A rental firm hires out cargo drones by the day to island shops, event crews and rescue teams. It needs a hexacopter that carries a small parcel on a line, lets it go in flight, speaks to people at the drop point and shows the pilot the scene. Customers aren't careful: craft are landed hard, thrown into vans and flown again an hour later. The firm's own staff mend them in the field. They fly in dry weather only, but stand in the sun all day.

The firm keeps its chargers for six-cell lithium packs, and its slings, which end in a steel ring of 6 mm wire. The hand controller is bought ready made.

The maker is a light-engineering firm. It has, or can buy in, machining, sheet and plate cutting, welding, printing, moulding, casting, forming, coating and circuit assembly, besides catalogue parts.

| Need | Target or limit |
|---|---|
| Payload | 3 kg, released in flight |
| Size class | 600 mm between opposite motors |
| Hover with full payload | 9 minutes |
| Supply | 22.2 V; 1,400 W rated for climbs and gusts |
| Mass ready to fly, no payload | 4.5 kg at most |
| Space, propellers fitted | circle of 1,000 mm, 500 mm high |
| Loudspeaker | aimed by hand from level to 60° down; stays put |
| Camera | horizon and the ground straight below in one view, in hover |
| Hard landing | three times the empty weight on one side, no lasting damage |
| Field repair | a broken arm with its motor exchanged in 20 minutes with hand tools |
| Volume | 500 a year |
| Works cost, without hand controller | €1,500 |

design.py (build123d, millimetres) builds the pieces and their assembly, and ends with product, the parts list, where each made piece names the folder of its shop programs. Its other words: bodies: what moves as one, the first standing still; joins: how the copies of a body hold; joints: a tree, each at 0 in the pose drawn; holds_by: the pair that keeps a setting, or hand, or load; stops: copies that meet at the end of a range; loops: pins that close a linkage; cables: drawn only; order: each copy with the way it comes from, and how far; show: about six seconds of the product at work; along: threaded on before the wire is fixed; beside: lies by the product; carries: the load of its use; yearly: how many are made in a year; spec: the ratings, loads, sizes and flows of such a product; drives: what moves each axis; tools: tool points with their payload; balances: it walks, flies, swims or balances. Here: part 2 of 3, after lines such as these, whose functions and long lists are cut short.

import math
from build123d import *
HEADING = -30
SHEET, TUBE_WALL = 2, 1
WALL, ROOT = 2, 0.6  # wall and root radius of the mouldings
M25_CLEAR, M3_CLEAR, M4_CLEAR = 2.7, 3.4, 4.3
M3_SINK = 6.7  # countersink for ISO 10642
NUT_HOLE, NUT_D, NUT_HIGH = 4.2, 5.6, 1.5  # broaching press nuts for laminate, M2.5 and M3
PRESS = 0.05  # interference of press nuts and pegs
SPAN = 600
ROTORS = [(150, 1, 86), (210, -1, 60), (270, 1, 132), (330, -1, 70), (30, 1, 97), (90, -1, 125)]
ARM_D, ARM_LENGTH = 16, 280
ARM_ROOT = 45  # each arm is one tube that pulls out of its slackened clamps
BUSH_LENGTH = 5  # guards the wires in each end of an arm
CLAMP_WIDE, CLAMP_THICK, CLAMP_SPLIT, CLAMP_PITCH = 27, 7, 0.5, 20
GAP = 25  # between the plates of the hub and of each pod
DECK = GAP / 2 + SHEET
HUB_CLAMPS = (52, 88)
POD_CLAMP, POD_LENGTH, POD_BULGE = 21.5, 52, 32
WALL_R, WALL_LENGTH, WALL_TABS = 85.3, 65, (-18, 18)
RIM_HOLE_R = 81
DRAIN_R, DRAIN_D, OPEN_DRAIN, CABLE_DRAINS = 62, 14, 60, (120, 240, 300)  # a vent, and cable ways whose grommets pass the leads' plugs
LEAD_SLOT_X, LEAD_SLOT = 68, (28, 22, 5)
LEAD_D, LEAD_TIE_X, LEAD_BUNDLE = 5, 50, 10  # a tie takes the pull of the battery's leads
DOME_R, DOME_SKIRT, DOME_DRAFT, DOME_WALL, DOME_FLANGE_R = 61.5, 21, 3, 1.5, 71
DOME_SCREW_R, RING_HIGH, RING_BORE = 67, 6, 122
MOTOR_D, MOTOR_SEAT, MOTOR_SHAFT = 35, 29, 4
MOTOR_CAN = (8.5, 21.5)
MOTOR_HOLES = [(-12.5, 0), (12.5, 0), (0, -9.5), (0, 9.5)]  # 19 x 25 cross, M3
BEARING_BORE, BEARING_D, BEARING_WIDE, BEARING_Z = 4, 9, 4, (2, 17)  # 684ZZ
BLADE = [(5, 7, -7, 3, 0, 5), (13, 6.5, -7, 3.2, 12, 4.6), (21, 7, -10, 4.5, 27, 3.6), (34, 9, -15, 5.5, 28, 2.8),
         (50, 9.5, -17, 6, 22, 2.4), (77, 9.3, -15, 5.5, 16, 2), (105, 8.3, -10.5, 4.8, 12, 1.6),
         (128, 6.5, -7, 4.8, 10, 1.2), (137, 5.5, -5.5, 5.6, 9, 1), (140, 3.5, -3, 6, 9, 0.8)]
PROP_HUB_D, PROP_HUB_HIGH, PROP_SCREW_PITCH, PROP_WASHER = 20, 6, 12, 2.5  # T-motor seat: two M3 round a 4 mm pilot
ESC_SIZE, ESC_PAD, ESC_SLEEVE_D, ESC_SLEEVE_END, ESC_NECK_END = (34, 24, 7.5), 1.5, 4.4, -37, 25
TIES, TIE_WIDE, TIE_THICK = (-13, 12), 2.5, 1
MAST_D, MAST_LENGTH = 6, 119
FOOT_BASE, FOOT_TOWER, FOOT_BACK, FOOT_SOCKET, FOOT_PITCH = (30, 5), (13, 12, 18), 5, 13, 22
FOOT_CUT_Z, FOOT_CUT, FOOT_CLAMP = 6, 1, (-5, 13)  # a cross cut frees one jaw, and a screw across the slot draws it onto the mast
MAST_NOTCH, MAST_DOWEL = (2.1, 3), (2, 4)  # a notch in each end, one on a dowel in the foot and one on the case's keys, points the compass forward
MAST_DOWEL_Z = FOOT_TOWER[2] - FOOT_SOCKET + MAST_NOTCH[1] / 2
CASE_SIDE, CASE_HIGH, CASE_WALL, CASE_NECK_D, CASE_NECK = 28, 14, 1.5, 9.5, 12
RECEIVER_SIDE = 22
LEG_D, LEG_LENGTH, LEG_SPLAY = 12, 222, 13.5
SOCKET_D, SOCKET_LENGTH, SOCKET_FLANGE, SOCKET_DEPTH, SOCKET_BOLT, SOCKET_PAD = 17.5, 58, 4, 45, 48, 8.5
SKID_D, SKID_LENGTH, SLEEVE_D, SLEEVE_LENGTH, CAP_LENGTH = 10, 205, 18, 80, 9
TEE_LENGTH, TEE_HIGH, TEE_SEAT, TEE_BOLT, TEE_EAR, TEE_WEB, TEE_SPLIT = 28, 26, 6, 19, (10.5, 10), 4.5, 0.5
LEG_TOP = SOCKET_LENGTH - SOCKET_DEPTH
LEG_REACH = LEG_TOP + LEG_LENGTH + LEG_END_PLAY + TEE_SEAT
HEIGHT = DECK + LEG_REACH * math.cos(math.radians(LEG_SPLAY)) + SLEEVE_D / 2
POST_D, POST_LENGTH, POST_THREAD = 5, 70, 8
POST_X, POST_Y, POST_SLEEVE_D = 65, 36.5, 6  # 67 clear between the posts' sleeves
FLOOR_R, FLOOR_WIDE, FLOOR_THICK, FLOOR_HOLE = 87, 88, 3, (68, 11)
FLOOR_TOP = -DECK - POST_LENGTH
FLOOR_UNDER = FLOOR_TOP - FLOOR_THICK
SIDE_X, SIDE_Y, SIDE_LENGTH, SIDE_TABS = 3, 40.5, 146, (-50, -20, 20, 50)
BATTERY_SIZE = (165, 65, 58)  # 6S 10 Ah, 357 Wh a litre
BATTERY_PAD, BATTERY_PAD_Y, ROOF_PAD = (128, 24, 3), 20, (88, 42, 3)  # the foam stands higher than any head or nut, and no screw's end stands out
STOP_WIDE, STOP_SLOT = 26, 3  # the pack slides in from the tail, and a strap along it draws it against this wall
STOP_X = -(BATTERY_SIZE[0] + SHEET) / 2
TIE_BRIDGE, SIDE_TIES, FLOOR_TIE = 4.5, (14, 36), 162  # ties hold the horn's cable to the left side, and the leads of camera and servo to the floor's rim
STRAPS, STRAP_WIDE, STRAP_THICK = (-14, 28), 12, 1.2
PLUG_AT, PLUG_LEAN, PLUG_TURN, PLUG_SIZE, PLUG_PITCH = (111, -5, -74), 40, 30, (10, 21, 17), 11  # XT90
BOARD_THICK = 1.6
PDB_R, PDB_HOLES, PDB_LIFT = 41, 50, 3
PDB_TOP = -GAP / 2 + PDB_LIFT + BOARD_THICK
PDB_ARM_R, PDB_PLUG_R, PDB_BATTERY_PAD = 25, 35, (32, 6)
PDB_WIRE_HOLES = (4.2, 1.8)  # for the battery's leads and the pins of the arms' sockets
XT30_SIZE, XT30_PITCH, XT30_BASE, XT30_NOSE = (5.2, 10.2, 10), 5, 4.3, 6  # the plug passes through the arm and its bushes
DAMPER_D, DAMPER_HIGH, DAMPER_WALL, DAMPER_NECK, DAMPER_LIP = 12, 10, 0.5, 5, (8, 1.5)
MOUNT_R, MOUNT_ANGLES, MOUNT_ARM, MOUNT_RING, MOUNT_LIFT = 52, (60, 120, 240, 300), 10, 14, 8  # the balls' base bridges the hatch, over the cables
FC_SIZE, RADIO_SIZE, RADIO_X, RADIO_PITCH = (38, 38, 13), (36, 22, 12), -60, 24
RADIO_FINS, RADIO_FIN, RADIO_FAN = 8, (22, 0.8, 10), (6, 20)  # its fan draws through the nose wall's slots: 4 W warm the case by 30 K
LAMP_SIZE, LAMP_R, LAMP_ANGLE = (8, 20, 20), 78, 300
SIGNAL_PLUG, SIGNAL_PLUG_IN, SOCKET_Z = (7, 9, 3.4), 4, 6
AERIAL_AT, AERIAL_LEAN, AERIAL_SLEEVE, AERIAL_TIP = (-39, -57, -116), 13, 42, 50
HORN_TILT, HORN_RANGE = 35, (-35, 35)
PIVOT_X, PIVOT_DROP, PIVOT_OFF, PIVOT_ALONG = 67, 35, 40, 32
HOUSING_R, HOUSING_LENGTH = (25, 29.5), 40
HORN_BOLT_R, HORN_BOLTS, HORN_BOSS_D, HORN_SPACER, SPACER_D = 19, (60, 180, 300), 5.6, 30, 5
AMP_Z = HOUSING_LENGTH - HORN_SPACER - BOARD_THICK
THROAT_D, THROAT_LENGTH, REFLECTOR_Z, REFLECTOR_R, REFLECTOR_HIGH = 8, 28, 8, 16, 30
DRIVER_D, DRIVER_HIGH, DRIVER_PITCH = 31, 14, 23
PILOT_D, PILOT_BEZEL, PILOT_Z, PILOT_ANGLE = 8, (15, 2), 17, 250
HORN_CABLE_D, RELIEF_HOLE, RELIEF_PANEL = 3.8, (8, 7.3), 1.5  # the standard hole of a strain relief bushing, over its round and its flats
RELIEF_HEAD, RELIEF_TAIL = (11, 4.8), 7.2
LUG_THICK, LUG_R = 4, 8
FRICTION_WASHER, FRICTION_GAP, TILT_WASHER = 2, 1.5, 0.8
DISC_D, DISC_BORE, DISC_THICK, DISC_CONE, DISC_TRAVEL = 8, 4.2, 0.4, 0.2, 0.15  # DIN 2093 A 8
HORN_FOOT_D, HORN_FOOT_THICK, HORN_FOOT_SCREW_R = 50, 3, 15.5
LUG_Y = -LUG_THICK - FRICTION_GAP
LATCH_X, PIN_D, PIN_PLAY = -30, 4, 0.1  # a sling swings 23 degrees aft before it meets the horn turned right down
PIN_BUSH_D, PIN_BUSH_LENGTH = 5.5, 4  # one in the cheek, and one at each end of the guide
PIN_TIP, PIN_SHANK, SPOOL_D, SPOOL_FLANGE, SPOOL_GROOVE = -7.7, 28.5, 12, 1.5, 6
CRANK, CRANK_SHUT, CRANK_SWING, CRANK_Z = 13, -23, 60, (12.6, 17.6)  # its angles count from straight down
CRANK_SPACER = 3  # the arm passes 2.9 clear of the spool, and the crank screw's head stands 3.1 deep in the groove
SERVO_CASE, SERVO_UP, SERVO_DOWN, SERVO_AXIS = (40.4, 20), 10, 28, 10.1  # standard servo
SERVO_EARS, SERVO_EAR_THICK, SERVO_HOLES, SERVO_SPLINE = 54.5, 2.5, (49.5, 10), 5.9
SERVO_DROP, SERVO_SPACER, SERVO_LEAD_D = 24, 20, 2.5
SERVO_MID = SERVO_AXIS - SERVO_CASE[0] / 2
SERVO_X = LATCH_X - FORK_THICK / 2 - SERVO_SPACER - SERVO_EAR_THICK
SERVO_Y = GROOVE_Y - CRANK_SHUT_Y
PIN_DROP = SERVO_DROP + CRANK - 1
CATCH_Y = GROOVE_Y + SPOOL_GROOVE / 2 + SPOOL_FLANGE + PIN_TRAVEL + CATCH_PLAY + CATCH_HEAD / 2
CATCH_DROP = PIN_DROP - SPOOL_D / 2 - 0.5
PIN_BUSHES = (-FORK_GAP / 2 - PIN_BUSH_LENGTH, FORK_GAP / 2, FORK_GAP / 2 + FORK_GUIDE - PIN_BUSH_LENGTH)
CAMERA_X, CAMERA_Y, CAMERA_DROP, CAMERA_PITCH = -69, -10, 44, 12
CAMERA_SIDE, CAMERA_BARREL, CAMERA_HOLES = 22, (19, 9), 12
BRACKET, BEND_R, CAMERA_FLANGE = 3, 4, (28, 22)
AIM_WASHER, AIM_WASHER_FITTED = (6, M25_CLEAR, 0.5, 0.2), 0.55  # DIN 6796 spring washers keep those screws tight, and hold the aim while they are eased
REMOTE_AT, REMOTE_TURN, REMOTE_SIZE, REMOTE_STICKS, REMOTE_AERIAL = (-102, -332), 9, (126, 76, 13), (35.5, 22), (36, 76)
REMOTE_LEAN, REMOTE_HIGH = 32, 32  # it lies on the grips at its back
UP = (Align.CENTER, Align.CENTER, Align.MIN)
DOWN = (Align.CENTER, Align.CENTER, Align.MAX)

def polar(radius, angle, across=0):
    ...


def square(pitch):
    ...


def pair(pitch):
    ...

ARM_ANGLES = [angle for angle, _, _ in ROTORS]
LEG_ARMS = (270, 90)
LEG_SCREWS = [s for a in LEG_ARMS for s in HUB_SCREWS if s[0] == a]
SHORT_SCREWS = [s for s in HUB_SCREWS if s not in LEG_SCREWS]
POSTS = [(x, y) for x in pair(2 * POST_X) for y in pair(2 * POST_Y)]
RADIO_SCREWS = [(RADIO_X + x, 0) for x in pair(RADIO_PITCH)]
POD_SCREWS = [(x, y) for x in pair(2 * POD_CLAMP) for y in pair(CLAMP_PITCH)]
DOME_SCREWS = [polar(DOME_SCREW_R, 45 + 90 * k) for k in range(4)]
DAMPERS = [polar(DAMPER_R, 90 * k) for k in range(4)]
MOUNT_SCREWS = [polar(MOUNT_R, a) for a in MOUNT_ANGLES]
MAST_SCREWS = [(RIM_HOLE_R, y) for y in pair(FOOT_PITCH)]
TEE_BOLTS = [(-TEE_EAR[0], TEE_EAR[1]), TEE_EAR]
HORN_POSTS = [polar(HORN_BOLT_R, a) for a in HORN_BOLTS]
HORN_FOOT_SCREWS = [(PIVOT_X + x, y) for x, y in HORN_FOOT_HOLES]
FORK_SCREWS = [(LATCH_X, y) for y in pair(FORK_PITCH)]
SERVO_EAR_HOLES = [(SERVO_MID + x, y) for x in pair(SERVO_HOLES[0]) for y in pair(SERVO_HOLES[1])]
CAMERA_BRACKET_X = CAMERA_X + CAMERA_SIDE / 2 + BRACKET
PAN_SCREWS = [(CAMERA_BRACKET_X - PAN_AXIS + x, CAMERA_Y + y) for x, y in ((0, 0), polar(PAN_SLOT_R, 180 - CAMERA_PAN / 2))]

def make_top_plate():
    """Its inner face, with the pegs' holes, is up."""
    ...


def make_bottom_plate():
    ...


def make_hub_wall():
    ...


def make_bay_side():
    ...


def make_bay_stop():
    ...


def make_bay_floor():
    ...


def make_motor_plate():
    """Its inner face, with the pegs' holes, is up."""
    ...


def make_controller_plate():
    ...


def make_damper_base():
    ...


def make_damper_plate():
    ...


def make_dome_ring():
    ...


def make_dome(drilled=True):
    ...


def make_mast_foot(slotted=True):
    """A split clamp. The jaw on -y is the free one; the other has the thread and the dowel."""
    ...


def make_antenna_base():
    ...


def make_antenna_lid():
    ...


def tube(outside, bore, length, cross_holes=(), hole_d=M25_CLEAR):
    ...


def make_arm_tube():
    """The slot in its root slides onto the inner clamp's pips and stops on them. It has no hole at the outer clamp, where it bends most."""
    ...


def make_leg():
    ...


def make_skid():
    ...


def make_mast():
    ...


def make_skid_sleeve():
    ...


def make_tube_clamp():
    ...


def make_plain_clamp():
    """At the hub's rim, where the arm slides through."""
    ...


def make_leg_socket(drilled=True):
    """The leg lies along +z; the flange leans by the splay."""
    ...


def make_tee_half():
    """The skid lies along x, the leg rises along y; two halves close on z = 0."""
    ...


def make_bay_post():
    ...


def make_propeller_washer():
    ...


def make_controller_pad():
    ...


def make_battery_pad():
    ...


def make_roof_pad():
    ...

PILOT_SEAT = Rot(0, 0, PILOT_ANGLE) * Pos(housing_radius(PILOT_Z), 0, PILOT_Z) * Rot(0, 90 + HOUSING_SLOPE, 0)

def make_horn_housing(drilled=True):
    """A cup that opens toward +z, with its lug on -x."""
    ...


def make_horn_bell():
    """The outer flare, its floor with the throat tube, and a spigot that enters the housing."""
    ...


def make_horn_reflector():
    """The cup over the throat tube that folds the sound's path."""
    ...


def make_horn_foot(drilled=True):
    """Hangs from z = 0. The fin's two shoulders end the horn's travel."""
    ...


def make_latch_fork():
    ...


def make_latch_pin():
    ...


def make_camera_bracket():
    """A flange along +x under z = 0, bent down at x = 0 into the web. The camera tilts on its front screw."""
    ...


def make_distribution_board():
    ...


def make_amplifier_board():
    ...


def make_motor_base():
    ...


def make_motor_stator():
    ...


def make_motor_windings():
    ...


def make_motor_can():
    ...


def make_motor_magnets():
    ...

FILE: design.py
def make_motor_cap():
    rim, seat = MOTOR_CAN[1], PROP_HUB_D / 2 - 1.2
    with BuildPart() as cap:
        with BuildSketch(Plane.XZ):
            Polygon((MOTOR_SHAFT / 2, rim - 0.5), (2.8, rim - 0.5), (2.8, rim + 2.6), (seat, rim + 2.6), (seat, rim + 3.2), (MOTOR_D / 2 - 1.6, rim + 1.2),
                    (MOTOR_D / 2 - 1.6, rim), (MOTOR_D / 2, rim), (MOTOR_D / 2, rim + 1.6), (MOTOR_D / 2 - 1.5, rim + 2.8), (seat, rim + 5),
                    (seat, MOTOR_SEAT), (MOTOR_SHAFT / 2, MOTOR_SEAT), align=None)
        revolve(axis=Axis.Z)
        with BuildSketch(Plane.XY.offset(rim)) as windows:
            Circle(MOTOR_D / 2 - 1.8)
            Circle(seat + 0.4, mode=Mode.SUBTRACT)
            with PolarLocations(MOTOR_D / 3, 5, 18):
                Rectangle(MOTOR_D / 3, 2.8, mode=Mode.SUBTRACT)
            fillet(windows.vertices(), 1.6)
        extrude(amount=MOTOR_SEAT - rim, mode=Mode.SUBTRACT)
        with Locations(*[(x, 0) for x in pair(PROP_SCREW_PITCH)]):
            Hole(1.5)
    return cap.part


def make_motor_shaft():
    with BuildPart() as shaft:
        with Locations((0, 0, 0.3)):
            Cylinder(MOTOR_SHAFT / 2, MOTOR_SEAT + 4, align=UP)
        chamfer(shaft.edges().filter_by(GeomType.CIRCLE), 0.3)
        with Locations((0, 0, BEARING_Z[0])):
            Cylinder(2.8, 0.6, align=DOWN)  # the circlip
    return shaft.part


def make_bearing_outer():
    middle = (BEARING_D + BEARING_BORE) / 4
    with BuildPart() as ring:
        Cylinder(BEARING_D / 2, BEARING_WIDE, align=UP)
        Hole(2.9)
        with Locations((0, 0, BEARING_WIDE / 2)):
            Cylinder(BEARING_D / 2 - 0.6, BEARING_WIDE - 0.8, mode=Mode.SUBTRACT)
            with PolarLocations(middle + 0.25, 7):
                Sphere(0.68)
    return ring.part


def make_bearing_inner():
    return tube(5.6, BEARING_BORE, BEARING_WIDE)


def blade_section(radius, lead, trail, height, angle, thick):
    chord = (lead - trail) / math.cos(math.radians(angle))
    camber = 0.04 * chord * min(angle / 10, 1)
    shape = [(0.5, 0.04, 0), (0.42, 0.33, 0.36), (0.2, 0.5, 0.95), (-0.1, 0.42, 0.95), (-0.35, 0.24, 0.5), (-0.5, 0.1, 0)]
    plane = Plane.YZ.offset(radius) * Pos((lead + trail) / 2, height, 0) * Rot(0, 0, angle)
    with BuildSketch(plane) as section:
        with BuildLine():
            upper, lower = ([(s * chord, c * camber + side * t * thick) for s, t, c in shape] for side in (1, -1))
            Spline(*upper[:0:-1], (chord / 2, 0), *lower[1:])
            Line(lower[-1], upper[-1])
        make_face()
    return section.sketch


def make_propeller_ccw():
    sections = [blade_section(*row) for row in BLADE]
    with BuildPart() as blade:
        loft(sections)
    with BuildPart() as propeller:
        with PolarLocations(0, 2):
            add(blade.part)
        Cylinder(PROP_HUB_D / 2 + 0.3, 3 * PROP_HUB_HIGH, mode=Mode.SUBTRACT)
        Cylinder(PROP_HUB_D / 2 + 0.4, PROP_HUB_HIGH, align=UP)
        Hole(MOTOR_SHAFT / 2 + 0.02)
        with Locations(*[(x, 0) for x in pair(PROP_SCREW_PITCH)]):
            Hole(1.55)
    return propeller.part


def make_propeller_cw():
    other = make_propeller_ccw()
    with BuildPart() as propeller:
        mirror(other, about=Plane.XZ)
    return propeller.part


# ---------------------------------------------------------------- bought: electrics

ESC_SOCKETS = (-ESC_SLEEVE_D, 0, ESC_SLEEVE_D)


def make_speed_controller():
    """Hangs from z = 0; three sleeved bullet sockets point inboard."""
    with BuildPart() as esc:
        Box(*ESC_SIZE, align=DOWN)
        fillet(esc.edges(), 2)
        with BuildSketch(Plane.YZ), Locations((0, -ESC_SIZE[2] / 2)):
            SlotOverall(3 * ESC_SLEEVE_D + 0.6, ESC_SIZE[2] - 1)
        extrude(amount=ESC_NECK_END + 4, both=True)
        with Locations((ESC_NECK_END, 0, 0)):
            Box(10, ESC_SIZE[1], 3 * ESC_SIZE[2], align=(Align.MIN, Align.CENTER, Align.CENTER), mode=Mode.SUBTRACT)
        with BuildSketch(Plane.YZ), Locations(*[(y, -ESC_SIZE[2] / 2) for y in ESC_SOCKETS]):
            Circle(ESC_SLEEVE_D / 2 - 0.1)
        extrude(amount=ESC_SLEEVE_END)
    return esc.part


def band(corners, radius, thick, wide):
    """A closed band in the y-z plane, drawn tight round a bundle with these corners."""
    with BuildSketch() as bundle:
        Polygon(*corners, align=None)
        fillet(bundle.vertices(), radius)
    with BuildPart() as loop:
        with BuildSketch(Plane.YZ):
            add(bundle.sketch)
            offset(amount=thick)
            add(bundle.sketch, mode=Mode.SUBTRACT)
        extrude(amount=wide / 2, both=True)
    return loop.part


def make_cable_tie():
    """Closed round the controller plate, whose top is z = 0, and the speed controller."""
    plate, esc, low = CLAMP_WIDE / 2, ESC_SIZE[1] / 2, -SHEET - ESC_PAD - ESC_SIZE[2]
    loop = band([(-plate, 0), (-plate, -SHEET), (-esc, low), (esc, low), (plate, -SHEET), (plate, 0)], 0.1, TIE_THICK, TIE_WIDE)
    with BuildPart() as tie:
        add(loop)
        with Locations((0, -7, low - 0.2)):
            Box(4.7, 5, 3.6, align=DOWN)
    return tie.part


def bridge_tie(bridge, plate, leads, head_under=False):
    """Closed round a plate's bridge, whose top is z = 0, and the leads under it."""
    half, low, cut = bridge / 2, -plate - leads, 0.28 * leads
    loop = band([(-half, 0), (-half, low + cut), (cut - half, low), (half - cut, low), (half, low + cut), (half, 0)], 0.1, TIE_THICK, TIE_WIDE)
    with BuildPart() as tie:
        add(loop)
        with Locations((0, 0, low - 0.2 if head_under else 0.2)):
            Box(4.7, 5, 3.6, align=DOWN if head_under else UP)
    return tie.part


def make_lead_tie():
    return bridge_tie(LEAD_BUNDLE, SHEET, LEAD_D)


def make_side_tie():
    return bridge_tie(TIE_BRIDGE, SHEET, HORN_CABLE_D)


def make_floor_tie():
    return bridge_tie(TIE_BRIDGE, FLOOR_THICK, SERVO_LEAD_D, head_under=True)


def make_arm_bush():
    """Enters the tube along +z."""
    bore = ARM_D - 2 * TUBE_WALL
    with BuildPart() as bush:
        Cylinder(ARM_D / 2, 1, align=DOWN)
        Cylinder(bore / 2 + 0.15, BUSH_LENGTH, align=UP)
        Hole(bore / 2 - 1)
    return bush.part


def make_root_sleeve():
    """Enters the tube along +z. It has no flange, so the clamp's pips pass over it."""
    bore = ARM_D - 2 * TUBE_WALL
    with BuildPart() as sleeve:
        with Locations((0, 0, -1)):
            Cylinder(bore / 2 + 0.15, BUSH_LENGTH + 1, align=UP)
        Hole(bore / 2 - 1)
    return sleeve.part


def make_battery():
    with BuildPart() as battery:
        Box(*BATTERY_SIZE, align=UP)
        fillet(battery.edges(), 4)
        with Locations((BATTERY_SIZE[0] / 2, -18, BATTERY_SIZE[2] - 14)):
            Box(8, 18, 5, mode=Mode.SUBTRACT)  # JST XH balance socket
    return battery.part


def make_battery_strap():
    """Closed round the battery, the end strap and the floor, whose underside is z = 0."""
    half, high = BATTERY_SIZE[1] / 2, FLOOR_THICK + BATTERY_PAD[2] + BATTERY_SIZE[2]
    side = [(half, 0), (half, high - 2.4), (half - 2.4, high), (STRAP_WIDE / 2, high + STRAP_THICK)]
    return band(side + [(-y, z) for y, z in side[::-1]], 1, STRAP_THICK, STRAP_WIDE)


def make_end_strap():
    """Closed round the battery, whose underside is z = 0 and whose tail is toward +y, and through both slots of the stop."""
    tail, high, front = BATTERY_SIZE[0] / 2, BATTERY_SIZE[2], STOP_X - SHEET / 2
    corners = [(front, STOP_SLOT - 0.3), (3.4 - tail, 0), (tail - 2.4, 0), (tail, 2.4), (tail, high - 2.4), (tail - 2.4, high), (front, high)]
    return band(corners, 0.2, STRAP_THICK, STRAP_WIDE)


def xt30_section(inset):
    """The round end keys the plug; it is the minus pole."""
    with BuildSketch() as section:
        Rectangle(XT30_SIZE[0] - 2 * inset, XT30_SIZE[1] - 2 * inset)
        fillet(section.vertices().group_by(Axis.Y)[0], 2.4 - inset)
    return section.sketch


def make_arm_socket():
    """Stands on the board at z = 0."""
    body, nose = xt30_section(0), xt30_section(0.7)
    with BuildPart() as socket:
        extrude(body, amount=XT30_BASE)
        extrude(nose, amount=XT30_BASE + XT30_NOSE)
        with Locations(*[(0, y) for y in pair(XT30_PITCH)]):
            Cylinder(PDB_WIRE_HOLES[1] / 2 - 0.1, BOARD_THICK + 0.8, align=DOWN)
    return socket.part


def make_arm_plug():
    body, nose = xt30_section(0), xt30_section(0.72)
    with BuildPart() as plug:
        extrude(body, amount=XT30_SIZE[2])
        extrude(nose, amount=XT30_NOSE + 0.3, mode=Mode.SUBTRACT)
    return plug.part


def plug_section(grow):
    with BuildSketch() as section:
        Rectangle(PLUG_SIZE[0] + 2 * grow, PLUG_SIZE[1] + 2 * grow)
        chamfer(section.vertices().group_by(Axis.Y)[-1], 3 + 0.6 * grow)
    return section.sketch


def make_power_plug():
    body, nose = plug_section(0), plug_section(-1.2)
    with BuildPart() as plug:
        extrude(body, amount=-PLUG_SIZE[2])
        extrude(nose, amount=8)
    return plug.part


PLUG_COVER = Pos(PLUG_SIZE[0] / 2 - 2, 0, PLUG_SIZE[2] - 5) * Rot(0, 135, 0)


def make_power_socket():
    body, nose = plug_section(0), plug_section(-1.2)
    with BuildPart() as socket:
        extrude(body, amount=PLUG_SIZE[2])
        with Locations(PLUG_COVER):  # angled cover over the battery's leads
            Box(6.5, PLUG_PITCH + 6.5, 8, align=UP)
        extrude(nose, amount=8, mode=Mode.SUBTRACT)
    return socket.part


def make_signal_plug(sprung=True):
    """Enters along -x. Its latch keys it, and a barb on the latch catches in the socket."""
    nose, tail, top = -SIGNAL_PLUG_IN, SIGNAL_PLUG[0] - SIGNAL_PLUG_IN, SIGNAL_PLUG[2] / 2 + 1.2
    with BuildPart() as plug:
        with BuildSketch(Plane.XZ):
            Polygon((nose, 0), (tail, 0), (tail, top), (-0.6, top), (-0.6, top + 0.35), (-1.6, top), (nose, top), align=None)
            if sprung:
                with Locations((nose + 0.6, top - 0.4)):
                    Rectangle(SIGNAL_PLUG[0], top, align=(Align.MIN, Align.MAX), mode=Mode.SUBTRACT)
        extrude(amount=1.5, both=True)
        with Locations((nose, 0, 0)):
            Box(*SIGNAL_PLUG, align=(Align.MIN, Align.CENTER, Align.CENTER))
    return plug.part


FC_SOCKETS = [Rot(0, 0, a) * Pos(FC_SIZE[0] / 2, 0, SOCKET_Z) for a in (0, 90, 180, 270)]
RADIO_SOCKETS = [Pos(x, y, RADIO_SIZE[2]) * Rot(0, -90, 0) for x, y in ((14.5, 5), (14.5, -5), (8.5, 5))]  # supply, link, camera


def cased_unit(size, sockets):
    plug = make_signal_plug(sprung=False)
    with BuildPart() as unit:
        Box(*size, align=UP)
        fillet(unit.edges().filter_by(Axis.Z), 2.5)
        chamfer(unit.faces().sort_by(Axis.Z)[-1].edges(), 0.4)
        with Locations(*sockets):
            add(plug, mode=Mode.SUBTRACT)
    return unit.part


def make_flight_controller():
    return cased_unit(FC_SIZE, FC_SOCKETS)


def make_air_unit():
    """A finned case; the fan on its -x end blows along the fins."""
    case, end = cased_unit(RADIO_SIZE, RADIO_SOCKETS), -RADIO_SIZE[0] / 2
    with BuildPart() as unit:
        add(case)
        with Locations((end, 0, RADIO_SIZE[2] - 0.4)), GridLocations(0, 2.5, 1, RADIO_FINS):
            Box(*RADIO_FIN, align=(Align.MIN, Align.CENTER, Align.MIN))
        with BuildSketch(Plane.YZ.offset(end)), Locations((0, GAP / 2)):
            RectangleRounded(RADIO_FAN[1], RADIO_FAN[1], 2)
            Circle(RADIO_FAN[1] / 2 - 0.8, mode=Mode.SUBTRACT)
            Circle(RADIO_FAN[1] / 4)
            with PolarLocations(RADIO_FAN[1] / 3, 3, 30):
                Rectangle(RADIO_FAN[1] / 3, 1)
        extrude(amount=-RADIO_FAN[0])
        with Locations(*[(x, 0) for x in pair(RADIO_PITCH)]):
            Hole(1.25, 5)
    return unit.part


def make_status_lamp():
    with BuildPart() as lamp:
        Box(*LAMP_SIZE, align=UP)
        with Locations(Plane.YZ.offset(LAMP_SIZE[0] / 2)), Locations((0, GAP / 2 - 0.5)):
            Cone(7.5, 6.5, 1.5, align=UP)
    return lamp.part


def make_satellite_receiver():
    with BuildPart() as receiver:
        Box(RECEIVER_SIDE, RECEIVER_SIDE, 3.5, align=UP)
        Box(RECEIVER_SIDE - 4, RECEIVER_SIDE - 4, 7.5, align=UP)  # ceramic patch
    return receiver.part


def make_aerial():
    """The sleeve of a coaxial dipole; the lead's core runs on through it as the tip."""
    with BuildPart() as aerial:
        Cylinder(2, AERIAL_SLEEVE, align=DOWN)
        chamfer(aerial.edges().filter_by(GeomType.CIRCLE), 0.8)
        Hole(0.9)
    return aerial.part


def make_camera():
    """Looks along +z; its two tapped holes are on +x."""
    with BuildPart() as camera:
        Box(CAMERA_SIDE, CAMERA_SIDE, CAMERA_SIDE)
        fillet(camera.edges().filter_by(Axis.Z).group_by(Axis.X)[0], 9)
        fillet(camera.edges().filter_by(Axis.Z).group_by(Axis.X)[-1], 3)
        with Locations((0, 0, CAMERA_SIDE / 2)):
            Cylinder(CAMERA_BARREL[0] / 2 - 1, CAMERA_BARREL[1], align=UP)
        with Locations((0, 0, CAMERA_SIDE / 2 + CAMERA_BARREL[1])):
            Cylinder(CAMERA_BARREL[0] / 2, 5, align=DOWN)
            Hole(CAMERA_BARREL[0] / 2 - 2.5, 2)
        with Locations(Plane.YZ.offset(CAMERA_SIDE / 2)), Locations(*[(0, z) for z in pair(CAMERA_HOLES)]):
            Hole(1.25, 5.5)
    return camera.part


def make_camera_lens():
    with BuildPart() as lens:
        with Locations((0, 0, CAMERA_SIDE / 2 + CAMERA_BARREL[1] - 2)):
            Cylinder(CAMERA_BARREL[0] / 2 - 2.5, 1.5, align=UP)
        fillet(lens.edges().sort_by(Axis.Z)[-1], 1)
    return lens.part


def make_horn_driver():
    with BuildPart() as driver:
        Cylinder(DRIVER_D / 2, DRIVER_HIGH, align=DOWN)
        chamfer(driver.edges().sort_by(Axis.Z)[0], 1.5)
        Hole(THROAT_D / 2, 4)
        with Locations(*[(0, y) for y in pair(DRIVER_PITCH)]):
            Hole(1.25, 5)
    return driver.part


def make_pilot_lens():
    """Its flange lies under the bezel."""
    with BuildPart() as lens:
        with Locations((0, 0, PILOT_BEZEL[1] / 4)):
            Cylinder(PILOT_D / 2, 3.5, align=UP)
            Cylinder(PILOT_D / 2 + 1, 0.7, align=UP)
        fillet(lens.edges().sort_by(Axis.Z)[-1], 1.5)
    return lens.part


def make_pilot_lamp():
    lens = make_pilot_lens()
    with BuildPart() as lamp:
        Cylinder(PILOT_BEZEL[0] / 2, PILOT_BEZEL[1], align=UP)
        chamfer(lamp.edges().sort_by(Axis.Z)[-1], 1)
        Cylinder(PILOT_D / 2 - 0.05, 6, align=DOWN)
        add(lens, mode=Mode.SUBTRACT)
    return lamp.part


def make_strain_relief():
    """Its head stands on z = 0. The hole squeezes its two halves together, and their ridges kink and grip the cable."""
    (hole, flats), (head, high), neck = RELIEF_HOLE, RELIEF_HEAD, RELIEF_PANEL + 0.1
    with BuildPart() as bushing:
        Cylinder(hole / 2 - 0.1, neck, align=DOWN)
        with Locations((0, 0, -neck)):
            Cone(hole / 2 - 0.9, hole / 2 + 0.5, RELIEF_TAIL - neck, align=DOWN)  # snaps behind the wall
        Box(head, flats - 0.2, 2 * RELIEF_TAIL, mode=Mode.INTERSECT)
        with BuildSketch():
            Circle(head / 2)
            Rectangle(head, flats + 2.4, mode=Mode.INTERSECT)
        extrude(amount=high)
        fillet(bushing.faces().sort_by(Axis.Z)[-1].edges(), 0.8)
        Hole(HORN_CABLE_D / 2)
        with Locations((0, 0.5, -RELIEF_TAIL), (0, -0.5, -2.5), (0, 0.5, high - 2.9)):
            Cylinder(HORN_CABLE_D / 2, 2.9, align=UP, mode=Mode.SUBTRACT)
        Box(head, 0.3, RELIEF_TAIL, align=DOWN, mode=Mode.SUBTRACT)
        Box(head, 0.3, high, align=(Align.MAX, Align.CENTER, Align.MIN), mode=Mode.SUBTRACT)
    return bushing.part


def grommet(opening, panel, lip=1.5, lining=0.9):
    """Lines an opening in a panel that lies on z = 0."""
    rim, bore = offset(opening, lip), offset(opening, -lining)
    with BuildPart() as ring:
        for z in (-lip, panel):
            extrude(Pos(0, 0, z) * rim, amount=lip)
        fillet(ring.edges().group_by(Axis.Z)[0] + ring.edges().group_by(Axis.Z)[-1], 0.6)
        extrude(opening, amount=panel)
        extrude(bore, amount=panel + lip, both=True, mode=Mode.SUBTRACT)
    return ring.part


def make_hub_grommet():
    return grommet(Circle(DRAIN_D / 2), SHEET)


def make_lead_grommet():
    return grommet(RectangleRounded(*LEAD_SLOT), SHEET)


def make_servo_case():
    with BuildPart() as case:
        with Locations((SERVO_MID, 0, SERVO_UP)):
            Box(*SERVO_CASE, SERVO_UP + SERVO_DOWN, align=DOWN)
        fillet(case.edges().filter_by(Axis.Z), 1)
        with BuildSketch():
            with Locations((SERVO_MID, 0)):
                RectangleRounded(SERVO_EARS, SERVO_CASE[1], 1.6)
            with Locations(*SERVO_EAR_HOLES):
                Circle(2.2, mode=Mode.SUBTRACT)
        extrude(amount=SERVO_EAR_THICK)
        with BuildSketch(Plane.XY.offset(SERVO_UP)):
            Circle(6.5)
            with Locations((-8, 0)):
                Circle(5)
        extrude(amount=1.6)
        with Locations((0, 0, SERVO_UP + 1.6)):
            Hole(SERVO_SPLINE / 2 + 0.2, 2)
    return case.part


def make_servo_output():
    with BuildPart() as output:
        with Locations((0, 0, SERVO_UP - 0.4)):
            Cylinder(SERVO_SPLINE / 2, 5.8, align=UP)  # 25-tooth spline
    return output.part


def make_servo_arm():
    with BuildPart() as arm:
        with BuildSketch(Plane.XY.offset(CRANK_Z[0])):
            Circle(5)
            with Locations((-CRANK / 2, 0)):
                SlotCenterToCenter(CRANK, 7)
        extrude(amount=CRANK_Z[1] - CRANK_Z[0])
        with Locations((0, 0, CRANK_Z[1])):
            Cone(2.8, 1.8, 1.6, align=UP)  # its centre screw
        with Locations((0, 0, SERVO_UP - 0.4)):
            Cylinder(SERVO_SPLINE / 2, 5.8, align=UP, mode=Mode.SUBTRACT)
        with Locations((-CRANK, 0)):
            Hole(1.5)
    return arm.part


def make_damper():
    """A thin hollow ball between z = 0 and its height, with a neck and a lip for the plate at each end."""
    half, lip = DAMPER_HIGH / 2, DAMPER_LIP[0] / 2
    with BuildPart() as damper:
        with Locations((0, 0, half)):
            Sphere(DAMPER_D / 2)
            Box(DAMPER_D, DAMPER_D, DAMPER_HIGH, mode=Mode.INTERSECT)
            Cylinder(DAMPER_NECK / 2, DAMPER_HIGH + 2 * SHEET)
        with Locations(Pos(0, 0, DAMPER_HIGH + SHEET), Pos(0, 0, -SHEET) * Rot(180, 0, 0)):
            Cone(lip, DAMPER_NECK / 2, DAMPER_LIP[1], align=UP)
        with BuildSketch(Plane.XZ), Locations((0, half)):
            Circle(DAMPER_D / 2 - DAMPER_WALL)
            Rectangle(DAMPER_D, DAMPER_HIGH - 2 * DAMPER_WALL, align=(Align.MIN, Align.CENTER), mode=Mode.INTERSECT)
        revolve(axis=Axis.Z, mode=Mode.SUBTRACT)
        Hole(DAMPER_NECK / 2 - 1)
    return damper.part


def disc_spring(outside, bore, thick, cone):
    """Unloaded; its outer edge stands on z = 0."""
    with BuildPart() as disc:
        with BuildSketch(Plane.XZ):
            Polygon((outside / 2, 0), (outside / 2, thick), (bore / 2, thick + cone), (bore / 2, cone), align=None)
        revolve(axis=Axis.Z)
    return disc.part

def make_skid_cap():
    with BuildPart() as cap:
        with Locations((0, 0, 1.5)):
            Cylinder(SKID_D / 2 + 1, CAP_LENGTH, align=DOWN)
        fillet(cap.edges().sort_by(Axis.Z)[-1], 1.5)
        Cylinder(SKID_D / 2 - 0.15, CAP_LENGTH, align=DOWN, mode=Mode.SUBTRACT)
    return cap.part


# ---------------------------------------------------------------- bought: hand controller

REMOTE_FACE = Pos(0, 0, REMOTE_HIGH) * Rot(REMOTE_LEAN, 0, 0)
REMOTE_SCREEN, REMOTE_SCREEN_Y = (85, 38), -12
REMOTE_KEYS = [(x, 17) for x in (-13.5, 0, 13.5)]


def make_remote_case():
    length, width, thick = REMOTE_SIZE
    with BuildPart() as front:
        Box(length, width, thick, align=DOWN)
        chamfer(front.edges().filter_by(Axis.Z), 10)
        chamfer(front.faces().sort_by(Axis.Z)[-1].edges(), 2)
        with Locations((0, REMOTE_SCREEN_Y)):
            Box(REMOTE_SCREEN[0] + 9, REMOTE_SCREEN[1] + 8, 0.8, align=DOWN, mode=Mode.SUBTRACT)
        with Locations(*[(x, 0) for x in pair(length - 23)]):  # seams of the grips
            Box(1, width, 0.6, align=DOWN, mode=Mode.SUBTRACT)
        with BuildSketch(), Locations(*[(x, -2) for x in pair(length)]):  # seams of the side panels
            RectangleRounded(8, 51, 2)
            RectangleRounded(6.4, 49.4, 1.2, mode=Mode.SUBTRACT)
        extrude(amount=-2.6, mode=Mode.SUBTRACT)
        with BuildSketch(Plane.XY.offset(-2)), Locations(*[Pos(x, -width / 2) * Rot(0, 0, 180) for x in pair(length - 36)]):  # corner bumpers
            Trapezoid(16, 1.4, 25, align=(Align.CENTER, Align.MIN))
        extrude(amount=2 - thick)
        with Locations(*[Pos(side * (length / 2 - 8), width / 2 - 4, -4) * Rot(-90, side * 35, 0) for side in (-1, 1)]):  # toggles
            Cone(1.4, 0.8, 3.8, align=UP)
        with Locations((0, REMOTE_STICKS[1] + 9)):  # recess of the name plate
            Box(21, 5.5, 0.5, align=DOWN, mode=Mode.SUBTRACT)
        with Locations((17, width / 2, -thick / 2)):  # port cover
            Box(7, 2.4, 4)
        with Locations(*[(x, REMOTE_STICKS[1] - 1) for x in pair(length - 16)]):  # trim buttons
            Cone(2.5, 2, 1, align=UP)
        with Locations(*[(x, REMOTE_STICKS[1]) for x in pair(2 * REMOTE_STICKS[0])]):  # sticks in their bellows
            for radius, top in ((12.5, 1.5), (9, 3.5), (6, 5.5), (3.5, 11)):
                Cone(radius, radius - 0.8, top, align=UP)
        for x in pair(2 * REMOTE_AERIAL[0]):
            with Locations(Plane.XZ.offset(-width / 2)), Locations((x, -thick / 2)):  # aerials on their knuckles
                for radius, reach in ((4.5, 10), (3.9, 28), (3.3, REMOTE_AERIAL[1])):
                    Cylinder(radius, reach, align=DOWN)
                with Locations((0, 0, -REMOTE_AERIAL[1])):
                    Sphere(3.3)
            with Locations((x, width / 2 + 18, -thick / 2)):  # the knuckle's rivet
                Cylinder(2, 9)
    with BuildPart() as case:
        add(REMOTE_FACE * front.part)
        with BuildSketch(Plane.YZ) as grips:
            Polygon((-19, 0), (32, 0), (34, REMOTE_HIGH + 10), (-22, 10), align=None)
            fillet(grips.vertices().group_by(Axis.Y)[0], 3)
        extrude(amount=length / 2 - 12, both=True)
    return case.part


def make_remote_screen():
    with BuildPart() as screen:
        with Locations((0, REMOTE_SCREEN_Y, -0.8)):
            Box(*REMOTE_SCREEN, 0.6, align=UP)
    return screen.part


def make_remote_key():
    with BuildPart() as key:
        Cone(3.6, 3, 1.2, align=UP)
    return key.part


# ---------------------------------------------------------------- standard parts

def cap_screw(d, length):
    head, key = {2.5: (4.5, 2), 3: (5.5, 2.5), 4: (7, 3)}[d]
    with BuildPart() as screw:
        Cylinder(head / 2, d, align=UP)
        Cylinder(d / 2, length, align=DOWN)
        ends = screw.edges().filter_by(GeomType.CIRCLE).sort_by(Axis.Z)
        chamfer([ends[0], ends[-1]], d / 10)
        with BuildSketch(Plane.XY.offset(d)):
            RegularPolygon(key / 2, 6, major_radius=False)
        extrude(amount=-0.55 * d, mode=Mode.SUBTRACT)
    return screw.part


def button_screw(d, length):
    head, high, key = {2.5: (4.7, 1.4, 1.5), 3: (5.7, 1.65, 2), 4: (7.6, 2.2, 2.5)}[d]
    with BuildPart() as screw:
        with BuildSketch(Plane.XZ):
            with BuildLine():
                Polyline((0.2 * head + 0.1, high), (0, high), (0, -length), (0.4 * d, -length), (d / 2, -length + d / 10), (d / 2, 0), (head / 2, 0), (head / 2, 0.15 * high))
                RadiusArc((head / 2, 0.15 * high), (0.2 * head + 0.1, high), -0.6 * head)
            make_face()
        revolve(axis=Axis.Z)
        with BuildSketch(Plane.XY.offset(high)):
            RegularPolygon(key / 2, 6, major_radius=False)
        extrude(amount=-0.65 * high, mode=Mode.SUBTRACT)
    return screw.part


def sunk_screw(d, length):
    with BuildPart() as screw:
        Cylinder(d / 2, length, align=DOWN)
        chamfer(screw.edges().filter_by(GeomType.CIRCLE).sort_by(Axis.Z)[0], d / 10)
        Cone(d / 2, M3_SINK / 2, (M3_SINK - d) / 2, align=DOWN)
        with BuildSketch():
            RegularPolygon(1, 6, major_radius=False)
        extrude(amount=-1.3, mode=Mode.SUBTRACT)
    return screw.part


def press_nut(d):
    """Its body stands on z = 0, and its knurled shank is pressed into the plate below."""
    with BuildPart() as nut:
        Cylinder(NUT_D / 2, NUT_HIGH, align=UP)
        chamfer(nut.edges().filter_by(GeomType.CIRCLE).sort_by(Axis.Z)[-1], 0.3)
        Cylinder((NUT_HOLE + PRESS) / 2, NUT_HIGH, align=DOWN)
        Hole(d / 2)
    return nut.part


def lock_nut(d):
    flats, hexagon, high = {2.5: (5, 2, 2.75), 3: (5.5, 2.4, 4), 4: (7, 2.9, 5)}[d]
    with BuildPart() as nut:
        with BuildSketch():
            RegularPolygon(flats / 2, 6, major_radius=False)
        extrude(amount=hexagon)
        with Locations((0, 0, hexagon)):
            Cone(0.47 * flats, 0.4 * flats, high - hexagon, align=UP)
        Hole(d / 2)
    return nut.part


def make_mast_dowel():
    with BuildPart() as dowel:
        Cylinder(MAST_DOWEL[0] / 2, MAST_DOWEL[1], align=UP)
        chamfer(dowel.edges().filter_by(GeomType.CIRCLE), 0.2)
    return dowel.part


# ---------------------------------------------------------------- places

FLIP = Rot(180, 0, 0)
CRAFT = Pos(0, 0, HEIGHT) * Rot(0, 0, HEADING)
ARMS = [CRAFT * Rot(0, 0, a) for a in ARM_ANGLES]
PODS = [arm * Pos(SPAN / 2, 0, 0) for arm in ARMS]
MOTORS = [pod * Pos(0, 0, DECK) for pod in PODS]
BELLS = [motor * Rot(0, 0, blades - HEADING - angle) for motor, (angle, _, blades) in zip(MOTORS, ROTORS)]
ARM_ROOTS = [arm * Pos(ARM_ROOT, 0, 0) * Rot(0, 90, 0) for arm in ARMS]
ARM_TIPS = [root * Pos(0, 0, ARM_LENGTH) * FLIP for root in ARM_ROOTS]
ARM_SOCKETS = [arm * Pos(PDB_ARM_R, 0, PDB_TOP) for arm in ARMS]
INNER_CLAMP_AT, OUTER_CLAMP_AT = ([arm * Pos(r, 0, 0) for arm in ARMS] for r in HUB_CLAMPS)
POD_CLAMP_AT = [pod * Pos(x, 0, 0) for pod in PODS for x in pair(2 * POD_CLAMP)]
LEGS = [CRAFT * Rot(0, 0, a) * Pos(sum(HUB_CLAMPS) / 2, 0, -DECK) * Rot(0, 180 - LEG_SPLAY, 0) for a in LEG_ARMS]
TEES = [leg * Pos(0, 0, LEG_REACH) * Plane((0, 0, 0), (0, -1, 0), (1, 0, 0)).location for leg in LEGS]
SKID_ENDS = [tee * Rot(0, turn, 0) for tee in TEES for turn in (90, -90)]
MAST_FOOT = CRAFT * Pos(RIM_HOLE_R, 0, DECK)
MAST = MAST_FOOT * Pos(0, 0, FOOT_TOWER[2] - FOOT_SOCKET)
ANTENNA = MAST * Pos(0, 0, MAST_LENGTH + CASE_WALL)
MOUNT = CRAFT * Pos(0, 0, DECK + MOUNT_LIFT + SHEET)
FC = MOUNT * Pos(0, 0, DAMPER_HIGH + SHEET)
RADIO = CRAFT * Pos(RADIO_X, 0, -GAP / 2)
LAMP = CRAFT * Rot(0, 0, LAMP_ANGLE) * Pos(LAMP_R, 0, -GAP / 2)
AERIAL = CRAFT * Pos(*AERIAL_AT) * Rot(0, AERIAL_LEAN, 0)
PLUG = CRAFT * Pos(*PLUG_AT) * Rot(0, 180 - PLUG_LEAN, 0) * Rot(0, 0, PLUG_TURN)
BATTERY = CRAFT * Pos(0, 0, FLOOR_TOP + BATTERY_PAD[2])
UNDER = CRAFT * Pos(0, 0, FLOOR_UNDER)
SIDE_TIE_AT = [CRAFT * Plane((SIDE_X + (SIDE_LENGTH - TIE_BRIDGE) / 2, SHEET / 2 - SIDE_Y, FLOOR_TOP + z), (0, 0, -1), (0, 1, 0)).location for z in SIDE_TIES]
FLOOR_TIE_AT = UNDER * Rot(0, 0, FLOOR_TIE) * Pos(FLOOR_R - TIE_BRIDGE / 2, 0, FLOOR_THICK) * Rot(0, 0, 90)
PIVOT = UNDER * Pos(PIVOT_X, LUG_Y, -PIVOT_DROP)
HORN = PIVOT * Rot(0, 90 + HORN_TILT, 0) * Pos(PIVOT_OFF, 0, -PIVOT_ALONG)
HORN_BELL = HORN * Pos(0, 0, HOUSING_LENGTH)
HORN_AXLE = PIVOT * Rot(-90, 0, 0)
TILT_SEAT = HORN_AXLE * FLIP * Pos(0, 0, LUG_THICK / 2)
SERVO = UNDER * Plane((SERVO_X, SERVO_Y, -SERVO_DROP), (0, -1, 0), (1, 0, 0)).location
SERVO_ARM = SERVO * Rot(0, 0, CRANK_SHUT - 90)
LATCH_PIN = UNDER * Pos(LATCH_X, PIN_TIP, -PIN_DROP) * Rot(-90, 0, 0)
CAMERA = UNDER * Pos(CAMERA_X, CAMERA_Y, -CAMERA_DROP) * Rot(90 + CAMERA_PITCH, 0, 0)
CAMERA_SEATS = [CAMERA * Pos(CAMERA_SIDE / 2 + BRACKET, 0, z) * Rot(0, 90, 0) for z in pair(CAMERA_HOLES)]
PAN_SEATS = [UNDER * Pos(x, y, -BRACKET) * FLIP for x, y in PAN_SCREWS]
REMOTE = Pos(*REMOTE_AT) * Rot(0, 0, REMOTE_TURN)


def clamp_screw_at(angle, radius, across, z):
    return CRAFT * Rot(0, 0, angle) * Pos(radius, across, z)


if __name__ == "__main__":
    wall, bay_side, post, clamp = make_hub_wall(), make_bay_side(), make_bay_post(), make_tube_clamp()
    arm_tube, motor_plate, controller_plate = make_arm_tube(), make_motor_plate(), make_controller_plate()
    esc, esc_pad, tie = make_speed_controller(), make_controller_pad(), make_cable_tie()
    motor_base, stator, windings = make_motor_base(), make_motor_stator(), make_motor_windings()
    can, magnets, motor_cap, shaft = make_motor_can(), make_motor_magnets(), make_motor_cap(), make_motor_shaft()
    outer_ring, inner_ring = make_bearing_outer(), make_bearing_inner()
    ccw, cw, washer = make_propeller_ccw(), make_propeller_cw(), make_propeller_washer()
    socket, leg, tee, skid, sleeve, cap = make_leg_socket(), make_leg(), make_tee_half(), make_skid(), make_skid_sleeve(), make_skid_cap()
    strap, damper, signal_plug, remote_key = make_battery_strap(), make_damper(), make_signal_plug(), make_remote_key()
    plain_clamp, root_sleeve, arm_socket, arm_plug = make_plain_clamp(), make_root_sleeve(), make_arm_socket(), make_arm_plug()
    horn_spacer, board_spacer, pin_bush = tube(SPACER_D, 2.5, HORN_SPACER), tube(6, 3.2, PDB_LIFT), tube(PIN_BUSH_D, PIN_D, PIN_BUSH_LENGTH)
    m25x12, m25x14, m25x16, m25x22, m25x30, m25x35, m25x40 = (cap_screw(2.5, length) for length in (12, 14, 16, 22, 30, 35, 40))
    m3x12, washer25, arm_bush, battery_pad = cap_screw(3, 12), tube(6, M25_CLEAR, 0.5), make_arm_bush(), make_battery_pad()
    button25x6, button25x8, button3x6, button3x8, button4x30 = (button_screw(*size) for size in ((2.5, 6), (2.5, 8), (3, 6), (3, 8), (4, 30)))
    sunk3x8, sunk3x12 = (sunk_screw(3, length) for length in (8, 12))
    mount_spacer, servo_spacer, side_tie, aim_washer = tube(5, M25_CLEAR, MOUNT_LIFT), tube(8, M4_CLEAR, SERVO_SPACER), make_side_tie(), disc_spring(*AIM_WASHER)
    nut25, nut3, press_nut25, press_nut3, hub_grommet = lock_nut(2.5), lock_nut(3), press_nut(2.5), press_nut(3), make_hub_grommet()
    post_sleeve, upright = tube(POST_SLEEVE_D, POST_D - 0.1, POST_LENGTH - 2), Rot(90, 0, 0) * Pos(0, 0, -SHEET / 2)

    assembly = Compound(children=[
        CRAFT * Pos(0, 0, -DECK) * make_bottom_plate(),  # Bottom plate-1
        CRAFT * Pos(0, 0, DECK) * FLIP * make_top_plate(),  # Top plate-1
        *[CRAFT * Rot(0, 0, 60 * k) * Pos(WALL_R, 0, -GAP / 2) * Rot(0, 0, 90) * upright * wall for k in range(6)],  # Hub wall
        *[at * side * clamp for side in (FLIP, Pos()) for at in INNER_CLAMP_AT + POD_CLAMP_AT],  # Tube clamp
        *[at * side * plain_clamp for side in (FLIP, Pos()) for at in OUTER_CLAMP_AT],  # Plain clamp
        *[clamp_screw_at(*s, DECK) * m25x30 for s in SHORT_SCREWS],  # Hub screw
        *[clamp_screw_at(*s, DECK) * m25x40 for s in LEG_SCREWS],  # Socket screw
        *[clamp_screw_at(*s, -DECK) * FLIP * press_nut25 for s in SHORT_SCREWS],  # Hub nut
        *[CRAFT * Pos(x, y, GAP / 2) * FLIP * press_nut25 for x, y in DOME_SCREWS + MOUNT_SCREWS],  # Deck nut
        *[CRAFT * Pos(*polar(DRAIN_R, a), -DECK) * hub_grommet for a in CABLE_DRAINS],  # Hub grommet
        CRAFT * Pos(LEAD_SLOT_X, 0, -DECK) * make_lead_grommet(),  # Lead grommet-1
        CRAFT * Pos(LEAD_TIE_X, 0, DECK) * make_lead_tie(),  # Lead tie-1
        CRAFT * Pos(0, 0, DECK) * make_dome_ring(),  # Dome ring-1
        CRAFT * Pos(0, 0, DECK + RING_HIGH) * make_dome(),  # Dome-1
        *[CRAFT * Pos(x, y, DECK + RING_HIGH + DOME_WALL) * m25x12 for x, y in DOME_SCREWS],  # Dome screw

        *[root * arm_tube for root in ARM_ROOTS],  # Arm tube
        *[root * root_sleeve for root in ARM_ROOTS],  # Root sleeve
        *[tip * arm_bush for tip in ARM_TIPS],  # Arm bush
        *[pod * Pos(0, 0, DECK) * FLIP * motor_plate for pod in PODS],  # Motor plate
        *[pod * Pos(0, 0, -DECK) * controller_plate for pod in PODS],  # Controller plate
        *[pod * Pos(x, y, DECK) * m25x35 for pod in PODS for x, y in POD_SCREWS],  # Pod screw
        *[pod * Pos(x, y, -DECK) * FLIP * nut25 for pod in PODS for x, y in POD_SCREWS],  # Pod nut
        *[pod * Pos(0, 0, -DECK - ESC_PAD) * esc_pad for pod in PODS],  # Controller pad
        *[pod * Pos(0, 0, -DECK - ESC_PAD) * esc for pod in PODS],  # Speed controller
        *[pod * Pos(x, 0, -GAP / 2) * tie for pod in PODS for x in TIES],  # Cable tie
        *[motor * motor_base for motor in MOTORS],  # Motor base
        *[motor * stator for motor in MOTORS],  # Motor stator
        *[motor * windings for motor in MOTORS],  # Motor windings
        *[motor * Pos(0, 0, z) * outer_ring for motor in MOTORS for z in BEARING_Z],  # Motor bearing outer ring
        *[bell * Pos(0, 0, z) * inner_ring for bell in BELLS for z in BEARING_Z],  # Motor bearing inner ring
        *[bell * shaft for bell in BELLS],  # Motor shaft
        *[bell * motor_cap for bell in BELLS],  # Motor cap
        *[bell * can for bell in BELLS],  # Motor can
        *[bell * magnets for bell in BELLS],  # Motor magnets
        *[motor * Pos(x, y, -SHEET) * FLIP * button3x6 for motor in MOTORS for x, y in MOTOR_HOLES],  # Motor screw
        *[bell * Pos(0, 0, MOTOR_SEAT) * ccw for bell in BELLS[0::2]],  # Propeller CCW
        *[bell * Pos(0, 0, MOTOR_SEAT) * cw for bell in BELLS[1::2]],  # Propeller CW
        *[bell * Pos(0, 0, MOTOR_SEAT + PROP_HUB_HIGH) * washer for bell in BELLS],  # Propeller washer
        *[bell * Pos(x, 0, MOTOR_SEAT + PROP_HUB_HIGH + PROP_WASHER) * m3x12 for bell in BELLS for x in pair(PROP_SCREW_PITCH)],  # Propeller screw

        MAST_FOOT * make_mast_foot(),  # Mast foot-1
        *[CRAFT * Pos(x, y, DECK + FOOT_BASE[1]) * m25x12 for x, y in MAST_SCREWS],  # Mast screw
        *[CRAFT * Pos(x, y, GAP / 2) * Rot(180, 0, 90) * nut25 for x, y in MAST_SCREWS],  # Mast nut
        MAST_FOOT * Pos(FOOT_CLAMP[0], -FOOT_TOWER[1] / 2, FOOT_CLAMP[1]) * Rot(90, 0, 0) * m25x12,  # Mast clamp screw-1
        MAST_FOOT * Pos(0, FOOT_TOWER[1] / 2, MAST_DOWEL_Z) * Rot(90, 0, 0) * make_mast_dowel(),  # Mast dowel-1
        MAST * make_mast(),  # Mast-1
        ANTENNA * make_antenna_base(),  # Antenna base-1
        ANTENNA * make_satellite_receiver(),  # Satellite receiver-1
        ANTENNA * make_antenna_lid(),  # Antenna lid-1

        CRAFT * Pos(0, 0, PDB_TOP - BOARD_THICK) * make_distribution_board(),  # Distribution board-1
        *[CRAFT * Pos(x, y, -GAP / 2) * board_spacer for x, y in square(PDB_HOLES)],  # Board spacer
        *[CRAFT * Pos(x, y, PDB_TOP) * button3x8 for x, y in square(PDB_HOLES)],  # Board screw
        *[CRAFT * Pos(x, y, -DECK) * FLIP * press_nut3 for x, y in square(PDB_HOLES)],  # Board nut
        *[at * arm_socket for at in ARM_SOCKETS],  # Arm socket
        *[at * Pos(0, 0, XT30_BASE) * arm_plug for at in ARM_SOCKETS],  # Arm plug
        *[CRAFT * Pos(x, y, DECK) * mount_spacer for x, y in MOUNT_SCREWS],  # Mount spacer
        MOUNT * Pos(0, 0, -SHEET) * make_damper_base(),  # Damper base-1
        *[MOUNT * Pos(x, y, 0) * m25x14 for x, y in MOUNT_SCREWS],  # Mount screw
        *[MOUNT * Pos(x, y, 0) * damper for x, y in DAMPERS],  # Damper
        FC * Pos(0, 0, -SHEET) * make_damper_plate(),  # Damper plate-1
        FC * make_flight_controller(),  # Flight controller-1
        RADIO * make_air_unit(),  # Air unit-1
        *[CRAFT * Pos(x, y, -DECK) * FLIP * button25x6 for x, y in RADIO_SCREWS],  # Air unit screw
        *[at * signal_plug for at in [*(FC * s for s in FC_SOCKETS), *(RADIO * s for s in RADIO_SOCKETS)]],  # Signal plug
        LAMP * make_status_lamp(),  # Status lamp-1
        AERIAL * make_aerial(),  # Aerial-1

        *[at * socket for at in LEGS],  # Leg socket
        *[clamp_screw_at(*s, -DECK - SOCKET_FLANGE) * FLIP * washer25 for s in LEG_SCREWS],  # Socket washer
        *[clamp_screw_at(*s, -DECK - SOCKET_FLANGE - 0.5) * FLIP * nut25 for s in LEG_SCREWS],  # Socket nut
        *[at * Pos(0, 0, LEG_TOP) * leg for at in LEGS],  # Leg
        *[at * Rot(0, turn, 0) * tee for at in TEES for turn in (0, 180)],  # Tee half
        *[at * Pos(-SOCKET_PAD, 0, z) * Rot(0, -90, 0) * m25x22 for at in LEGS for z in (SOCKET_BOLT, LEG_REACH - TEE_BOLT)],  # Leg bolt
        *[at * Pos(SOCKET_PAD, 0, z) * Rot(0, 90, 0) * nut25 for at in LEGS for z in (SOCKET_BOLT, LEG_REACH - TEE_BOLT)],  # Leg nut
        *[at * Pos(x, y, -TEE_WEB) * FLIP * m25x14 for at in TEES for x, y in TEE_BOLTS],  # Tee bolt
        *[at * Pos(x, y, TEE_WEB) * nut25 for at in TEES for x, y in TEE_BOLTS],  # Tee nut
        *[at * Pos(0, 0, -SKID_LENGTH / 2) * skid for at in SKID_ENDS[0::2]],  # Skid
        *[at * Pos(0, 0, TEE_LENGTH / 2) * sleeve for at in SKID_ENDS],  # Skid sleeve
        *[at * Pos(0, 0, SKID_LENGTH / 2) * cap for at in SKID_ENDS],  # Skid cap

        *[CRAFT * Pos(x, y, FLOOR_TOP) * post for x, y in POSTS],  # Bay post
        *[CRAFT * Pos(x, y, FLOOR_TOP + 1) * post_sleeve for x, y in POSTS],  # Post sleeve
        *[CRAFT * Pos(x, y, -GAP / 2) * button25x8 for x, y in POSTS],  # Post screw
        *[CRAFT * Pos(SIDE_X, 0, FLOOR_TOP) * Rot(0, 0, turn) * Pos(0, -SIDE_Y, 0) * upright * bay_side for turn in (0, 180)],  # Bay side
        CRAFT * Pos(STOP_X, 0, FLOOR_TOP) * Rot(0, 0, 90) * upright * make_bay_stop(),  # Bay stop-1
        UNDER * make_bay_floor(),  # Bay floor-1
        *[UNDER * Pos(x, y, 0) * FLIP * button25x8 for x, y in POSTS],  # Floor screw
        *[CRAFT * Pos(0, y, FLOOR_TOP) * battery_pad for y in pair(2 * BATTERY_PAD_Y)],  # Battery pad
        CRAFT * Pos(0, 0, -DECK) * FLIP * make_roof_pad(),  # Roof pad-1
        BATTERY * make_battery(),  # Battery-1
        *[UNDER * Pos(x, 0, 0) * strap for x in STRAPS],  # Battery strap
        BATTERY * Rot(0, 0, -90) * make_end_strap(),  # End strap-1
        *[at * side_tie for at in SIDE_TIE_AT],  # Side tie
        FLOOR_TIE_AT * make_floor_tie(),  # Floor tie-1
        PLUG * make_power_plug(),  # Power plug-1
        PLUG * make_power_socket(),  # Power socket-1

        UNDER * Plane((LATCH_X, 0, 0), (0, 1, 0), (1, 0, 0)).location * make_latch_fork(),  # Latch fork-1
        *[CRAFT * Pos(x, y, FLOOR_TOP) * sunk3x8 for x, y in FORK_SCREWS],  # Fork screw
        *[UNDER * Pos(LATCH_X, y, -PIN_DROP) * Rot(-90, 0, 0) * pin_bush for y in PIN_BUSHES],  # Pin bush
        UNDER * Pos(LATCH_X, CATCH_Y, -CATCH_DROP) * FLIP * cap_screw(3, 6),  # Catch screw-1
        LATCH_PIN * make_latch_pin(),  # Latch pin-1
        SERVO * make_servo_case(),  # Servo case-1
        SERVO_ARM * make_servo_output(),  # Servo output-1
        SERVO_ARM * make_servo_arm(),  # Servo arm-1
        SERVO_ARM * Pos(-CRANK, 0, CRANK_Z[1]) * tube(5, 3.2, CRANK_SPACER),  # Crank spacer-1
        SERVO_ARM * Pos(-CRANK, 0, CRANK_Z[1] + CRANK_SPACER) * cap_screw(3, 8),  # Crank screw-1
        *[SERVO * Pos(x, y, SERVO_EAR_THICK) * servo_spacer for x, y in SERVO_EAR_HOLES],  # Servo spacer
        *[SERVO * Pos(x, y, 0) * FLIP * button4x30 for x, y in SERVO_EAR_HOLES],  # Servo screw

        *[CRAFT * Pos(x, y, FLOOR_TOP) * press_nut25 for x, y in PAN_SCREWS],  # Pan nut
        UNDER * Pos(CAMERA_BRACKET_X, CAMERA_Y, 0) * Rot(0, 0, 180) * make_camera_bracket(),  # Camera bracket-1
        *[seat * aim_washer for seat in PAN_SEATS],  # Pan spring washer
        *[seat * Pos(0, 0, AIM_WASHER_FITTED) * button25x8 for seat in PAN_SEATS],  # Pan screw
        CAMERA * make_camera(),  # Camera-1
        CAMERA * make_camera_lens(),  # Camera lens-1
        *[seat * aim_washer for seat in CAMERA_SEATS],  # Camera spring washer
        *[seat * Pos(0, 0, AIM_WASHER_FITTED) * button25x8 for seat in CAMERA_SEATS],  # Camera screw

        UNDER * Pos(PIVOT_X, 0, 0) * make_horn_foot(),  # Horn foot-1
        CRAFT * Pos(*HORN_FOOT_SCREWS[0], FLOOR_TOP) * button_screw(3, 12),  # Tail screw-1
        *[CRAFT * Pos(x, y, FLOOR_TOP) * sunk3x12 for x, y in HORN_FOOT_SCREWS[1:]],  # Horn foot screw
        *[UNDER * Pos(x, y, -HORN_FOOT_THICK) * FLIP * nut3 for x, y in HORN_FOOT_SCREWS],  # Horn foot nut
        HORN_AXLE * Pos(0, 0, LUG_THICK / 2 - LUG_Y) * cap_screw(4, 20),  # Tilt screw-1
        HORN_AXLE * Pos(0, 0, (-LUG_Y - FRICTION_WASHER) / 2) * tube(2 * LUG_R, M4_CLEAR, FRICTION_WASHER),  # Friction washer-1
        TILT_SEAT * tube(9, M4_CLEAR, TILT_WASHER),  # Tilt washer-1
        TILT_SEAT * Pos(0, 0, TILT_WASHER) * disc_spring(DISC_D, DISC_BORE, DISC_THICK, DISC_CONE),  # Tilt spring-1
        TILT_SEAT * Pos(0, 0, TILT_WASHER + DISC_THICK + DISC_CONE - DISC_TRAVEL) * lock_nut(4),  # Tilt nut-1
        HORN * make_horn_housing(),  # Horn housing-1
        HORN * FLIP * make_strain_relief(),  # Strain relief-1
        HORN * PILOT_SEAT * make_pilot_lamp(),  # Pilot lamp-1
        HORN * PILOT_SEAT * make_pilot_lens(),  # Pilot lens-1
        HORN * Pos(0, 0, AMP_Z) * make_amplifier_board(),  # Amplifier board-1
        *[HORN * Pos(x, y, AMP_Z + BOARD_THICK) * horn_spacer for x, y in HORN_POSTS],  # Horn spacer
        *[at for x, y in HORN_POSTS for at in (HORN * Pos(x, y, 0) * FLIP * m25x16, HORN_BELL * Pos(x, y, REFLECTOR_Z + WALL) * m25x16)],  # Horn screw
        HORN_BELL * make_horn_bell(),  # Horn bell-1
        HORN_BELL * make_horn_driver(),  # Horn driver-1
        *[HORN_BELL * Pos(0, y, WALL) * button25x6 for y in pair(DRIVER_PITCH)],  # Driver screw
        HORN_BELL * Pos(0, 0, REFLECTOR_Z) * make_horn_reflector(),  # Horn reflector-1

        REMOTE * make_remote_case(),  # Hand controller-1
        REMOTE * REMOTE_FACE * make_remote_screen(),  # Hand controller screen-1
        *[REMOTE * REMOTE_FACE * Pos(x, y, 0) * remote_key for x, y in REMOTE_KEYS],  # Hand controller key
    ])


# ---------------------------------------------------------------- product

def spot(frame, *point):
    return [round(v, 3) for v in (frame * Pos(*point)).position]


def heading(frame, *way):
    return [round(v, 5) for v in ((frame * Pos(*way)).position - frame.position).normalized()]


def copies(name, *numbers):
    return [f"{name}-{n}" for n in numbers]


def batch(name, count, k=0):
    """The k-th lot of count copies."""
    return copies(name, *range(k * count + 1, (k + 1) * count + 1))


def made(name, material, finish, **more):
    return {name: {"folder": name.lower().replace(" ", "_"), "material": material, "finish": finish, **more}}


def bought(unit, material, finish, grams, **more):
    return {"bought": unit, "material": material, "finish": finish, "grams": grams, **more}
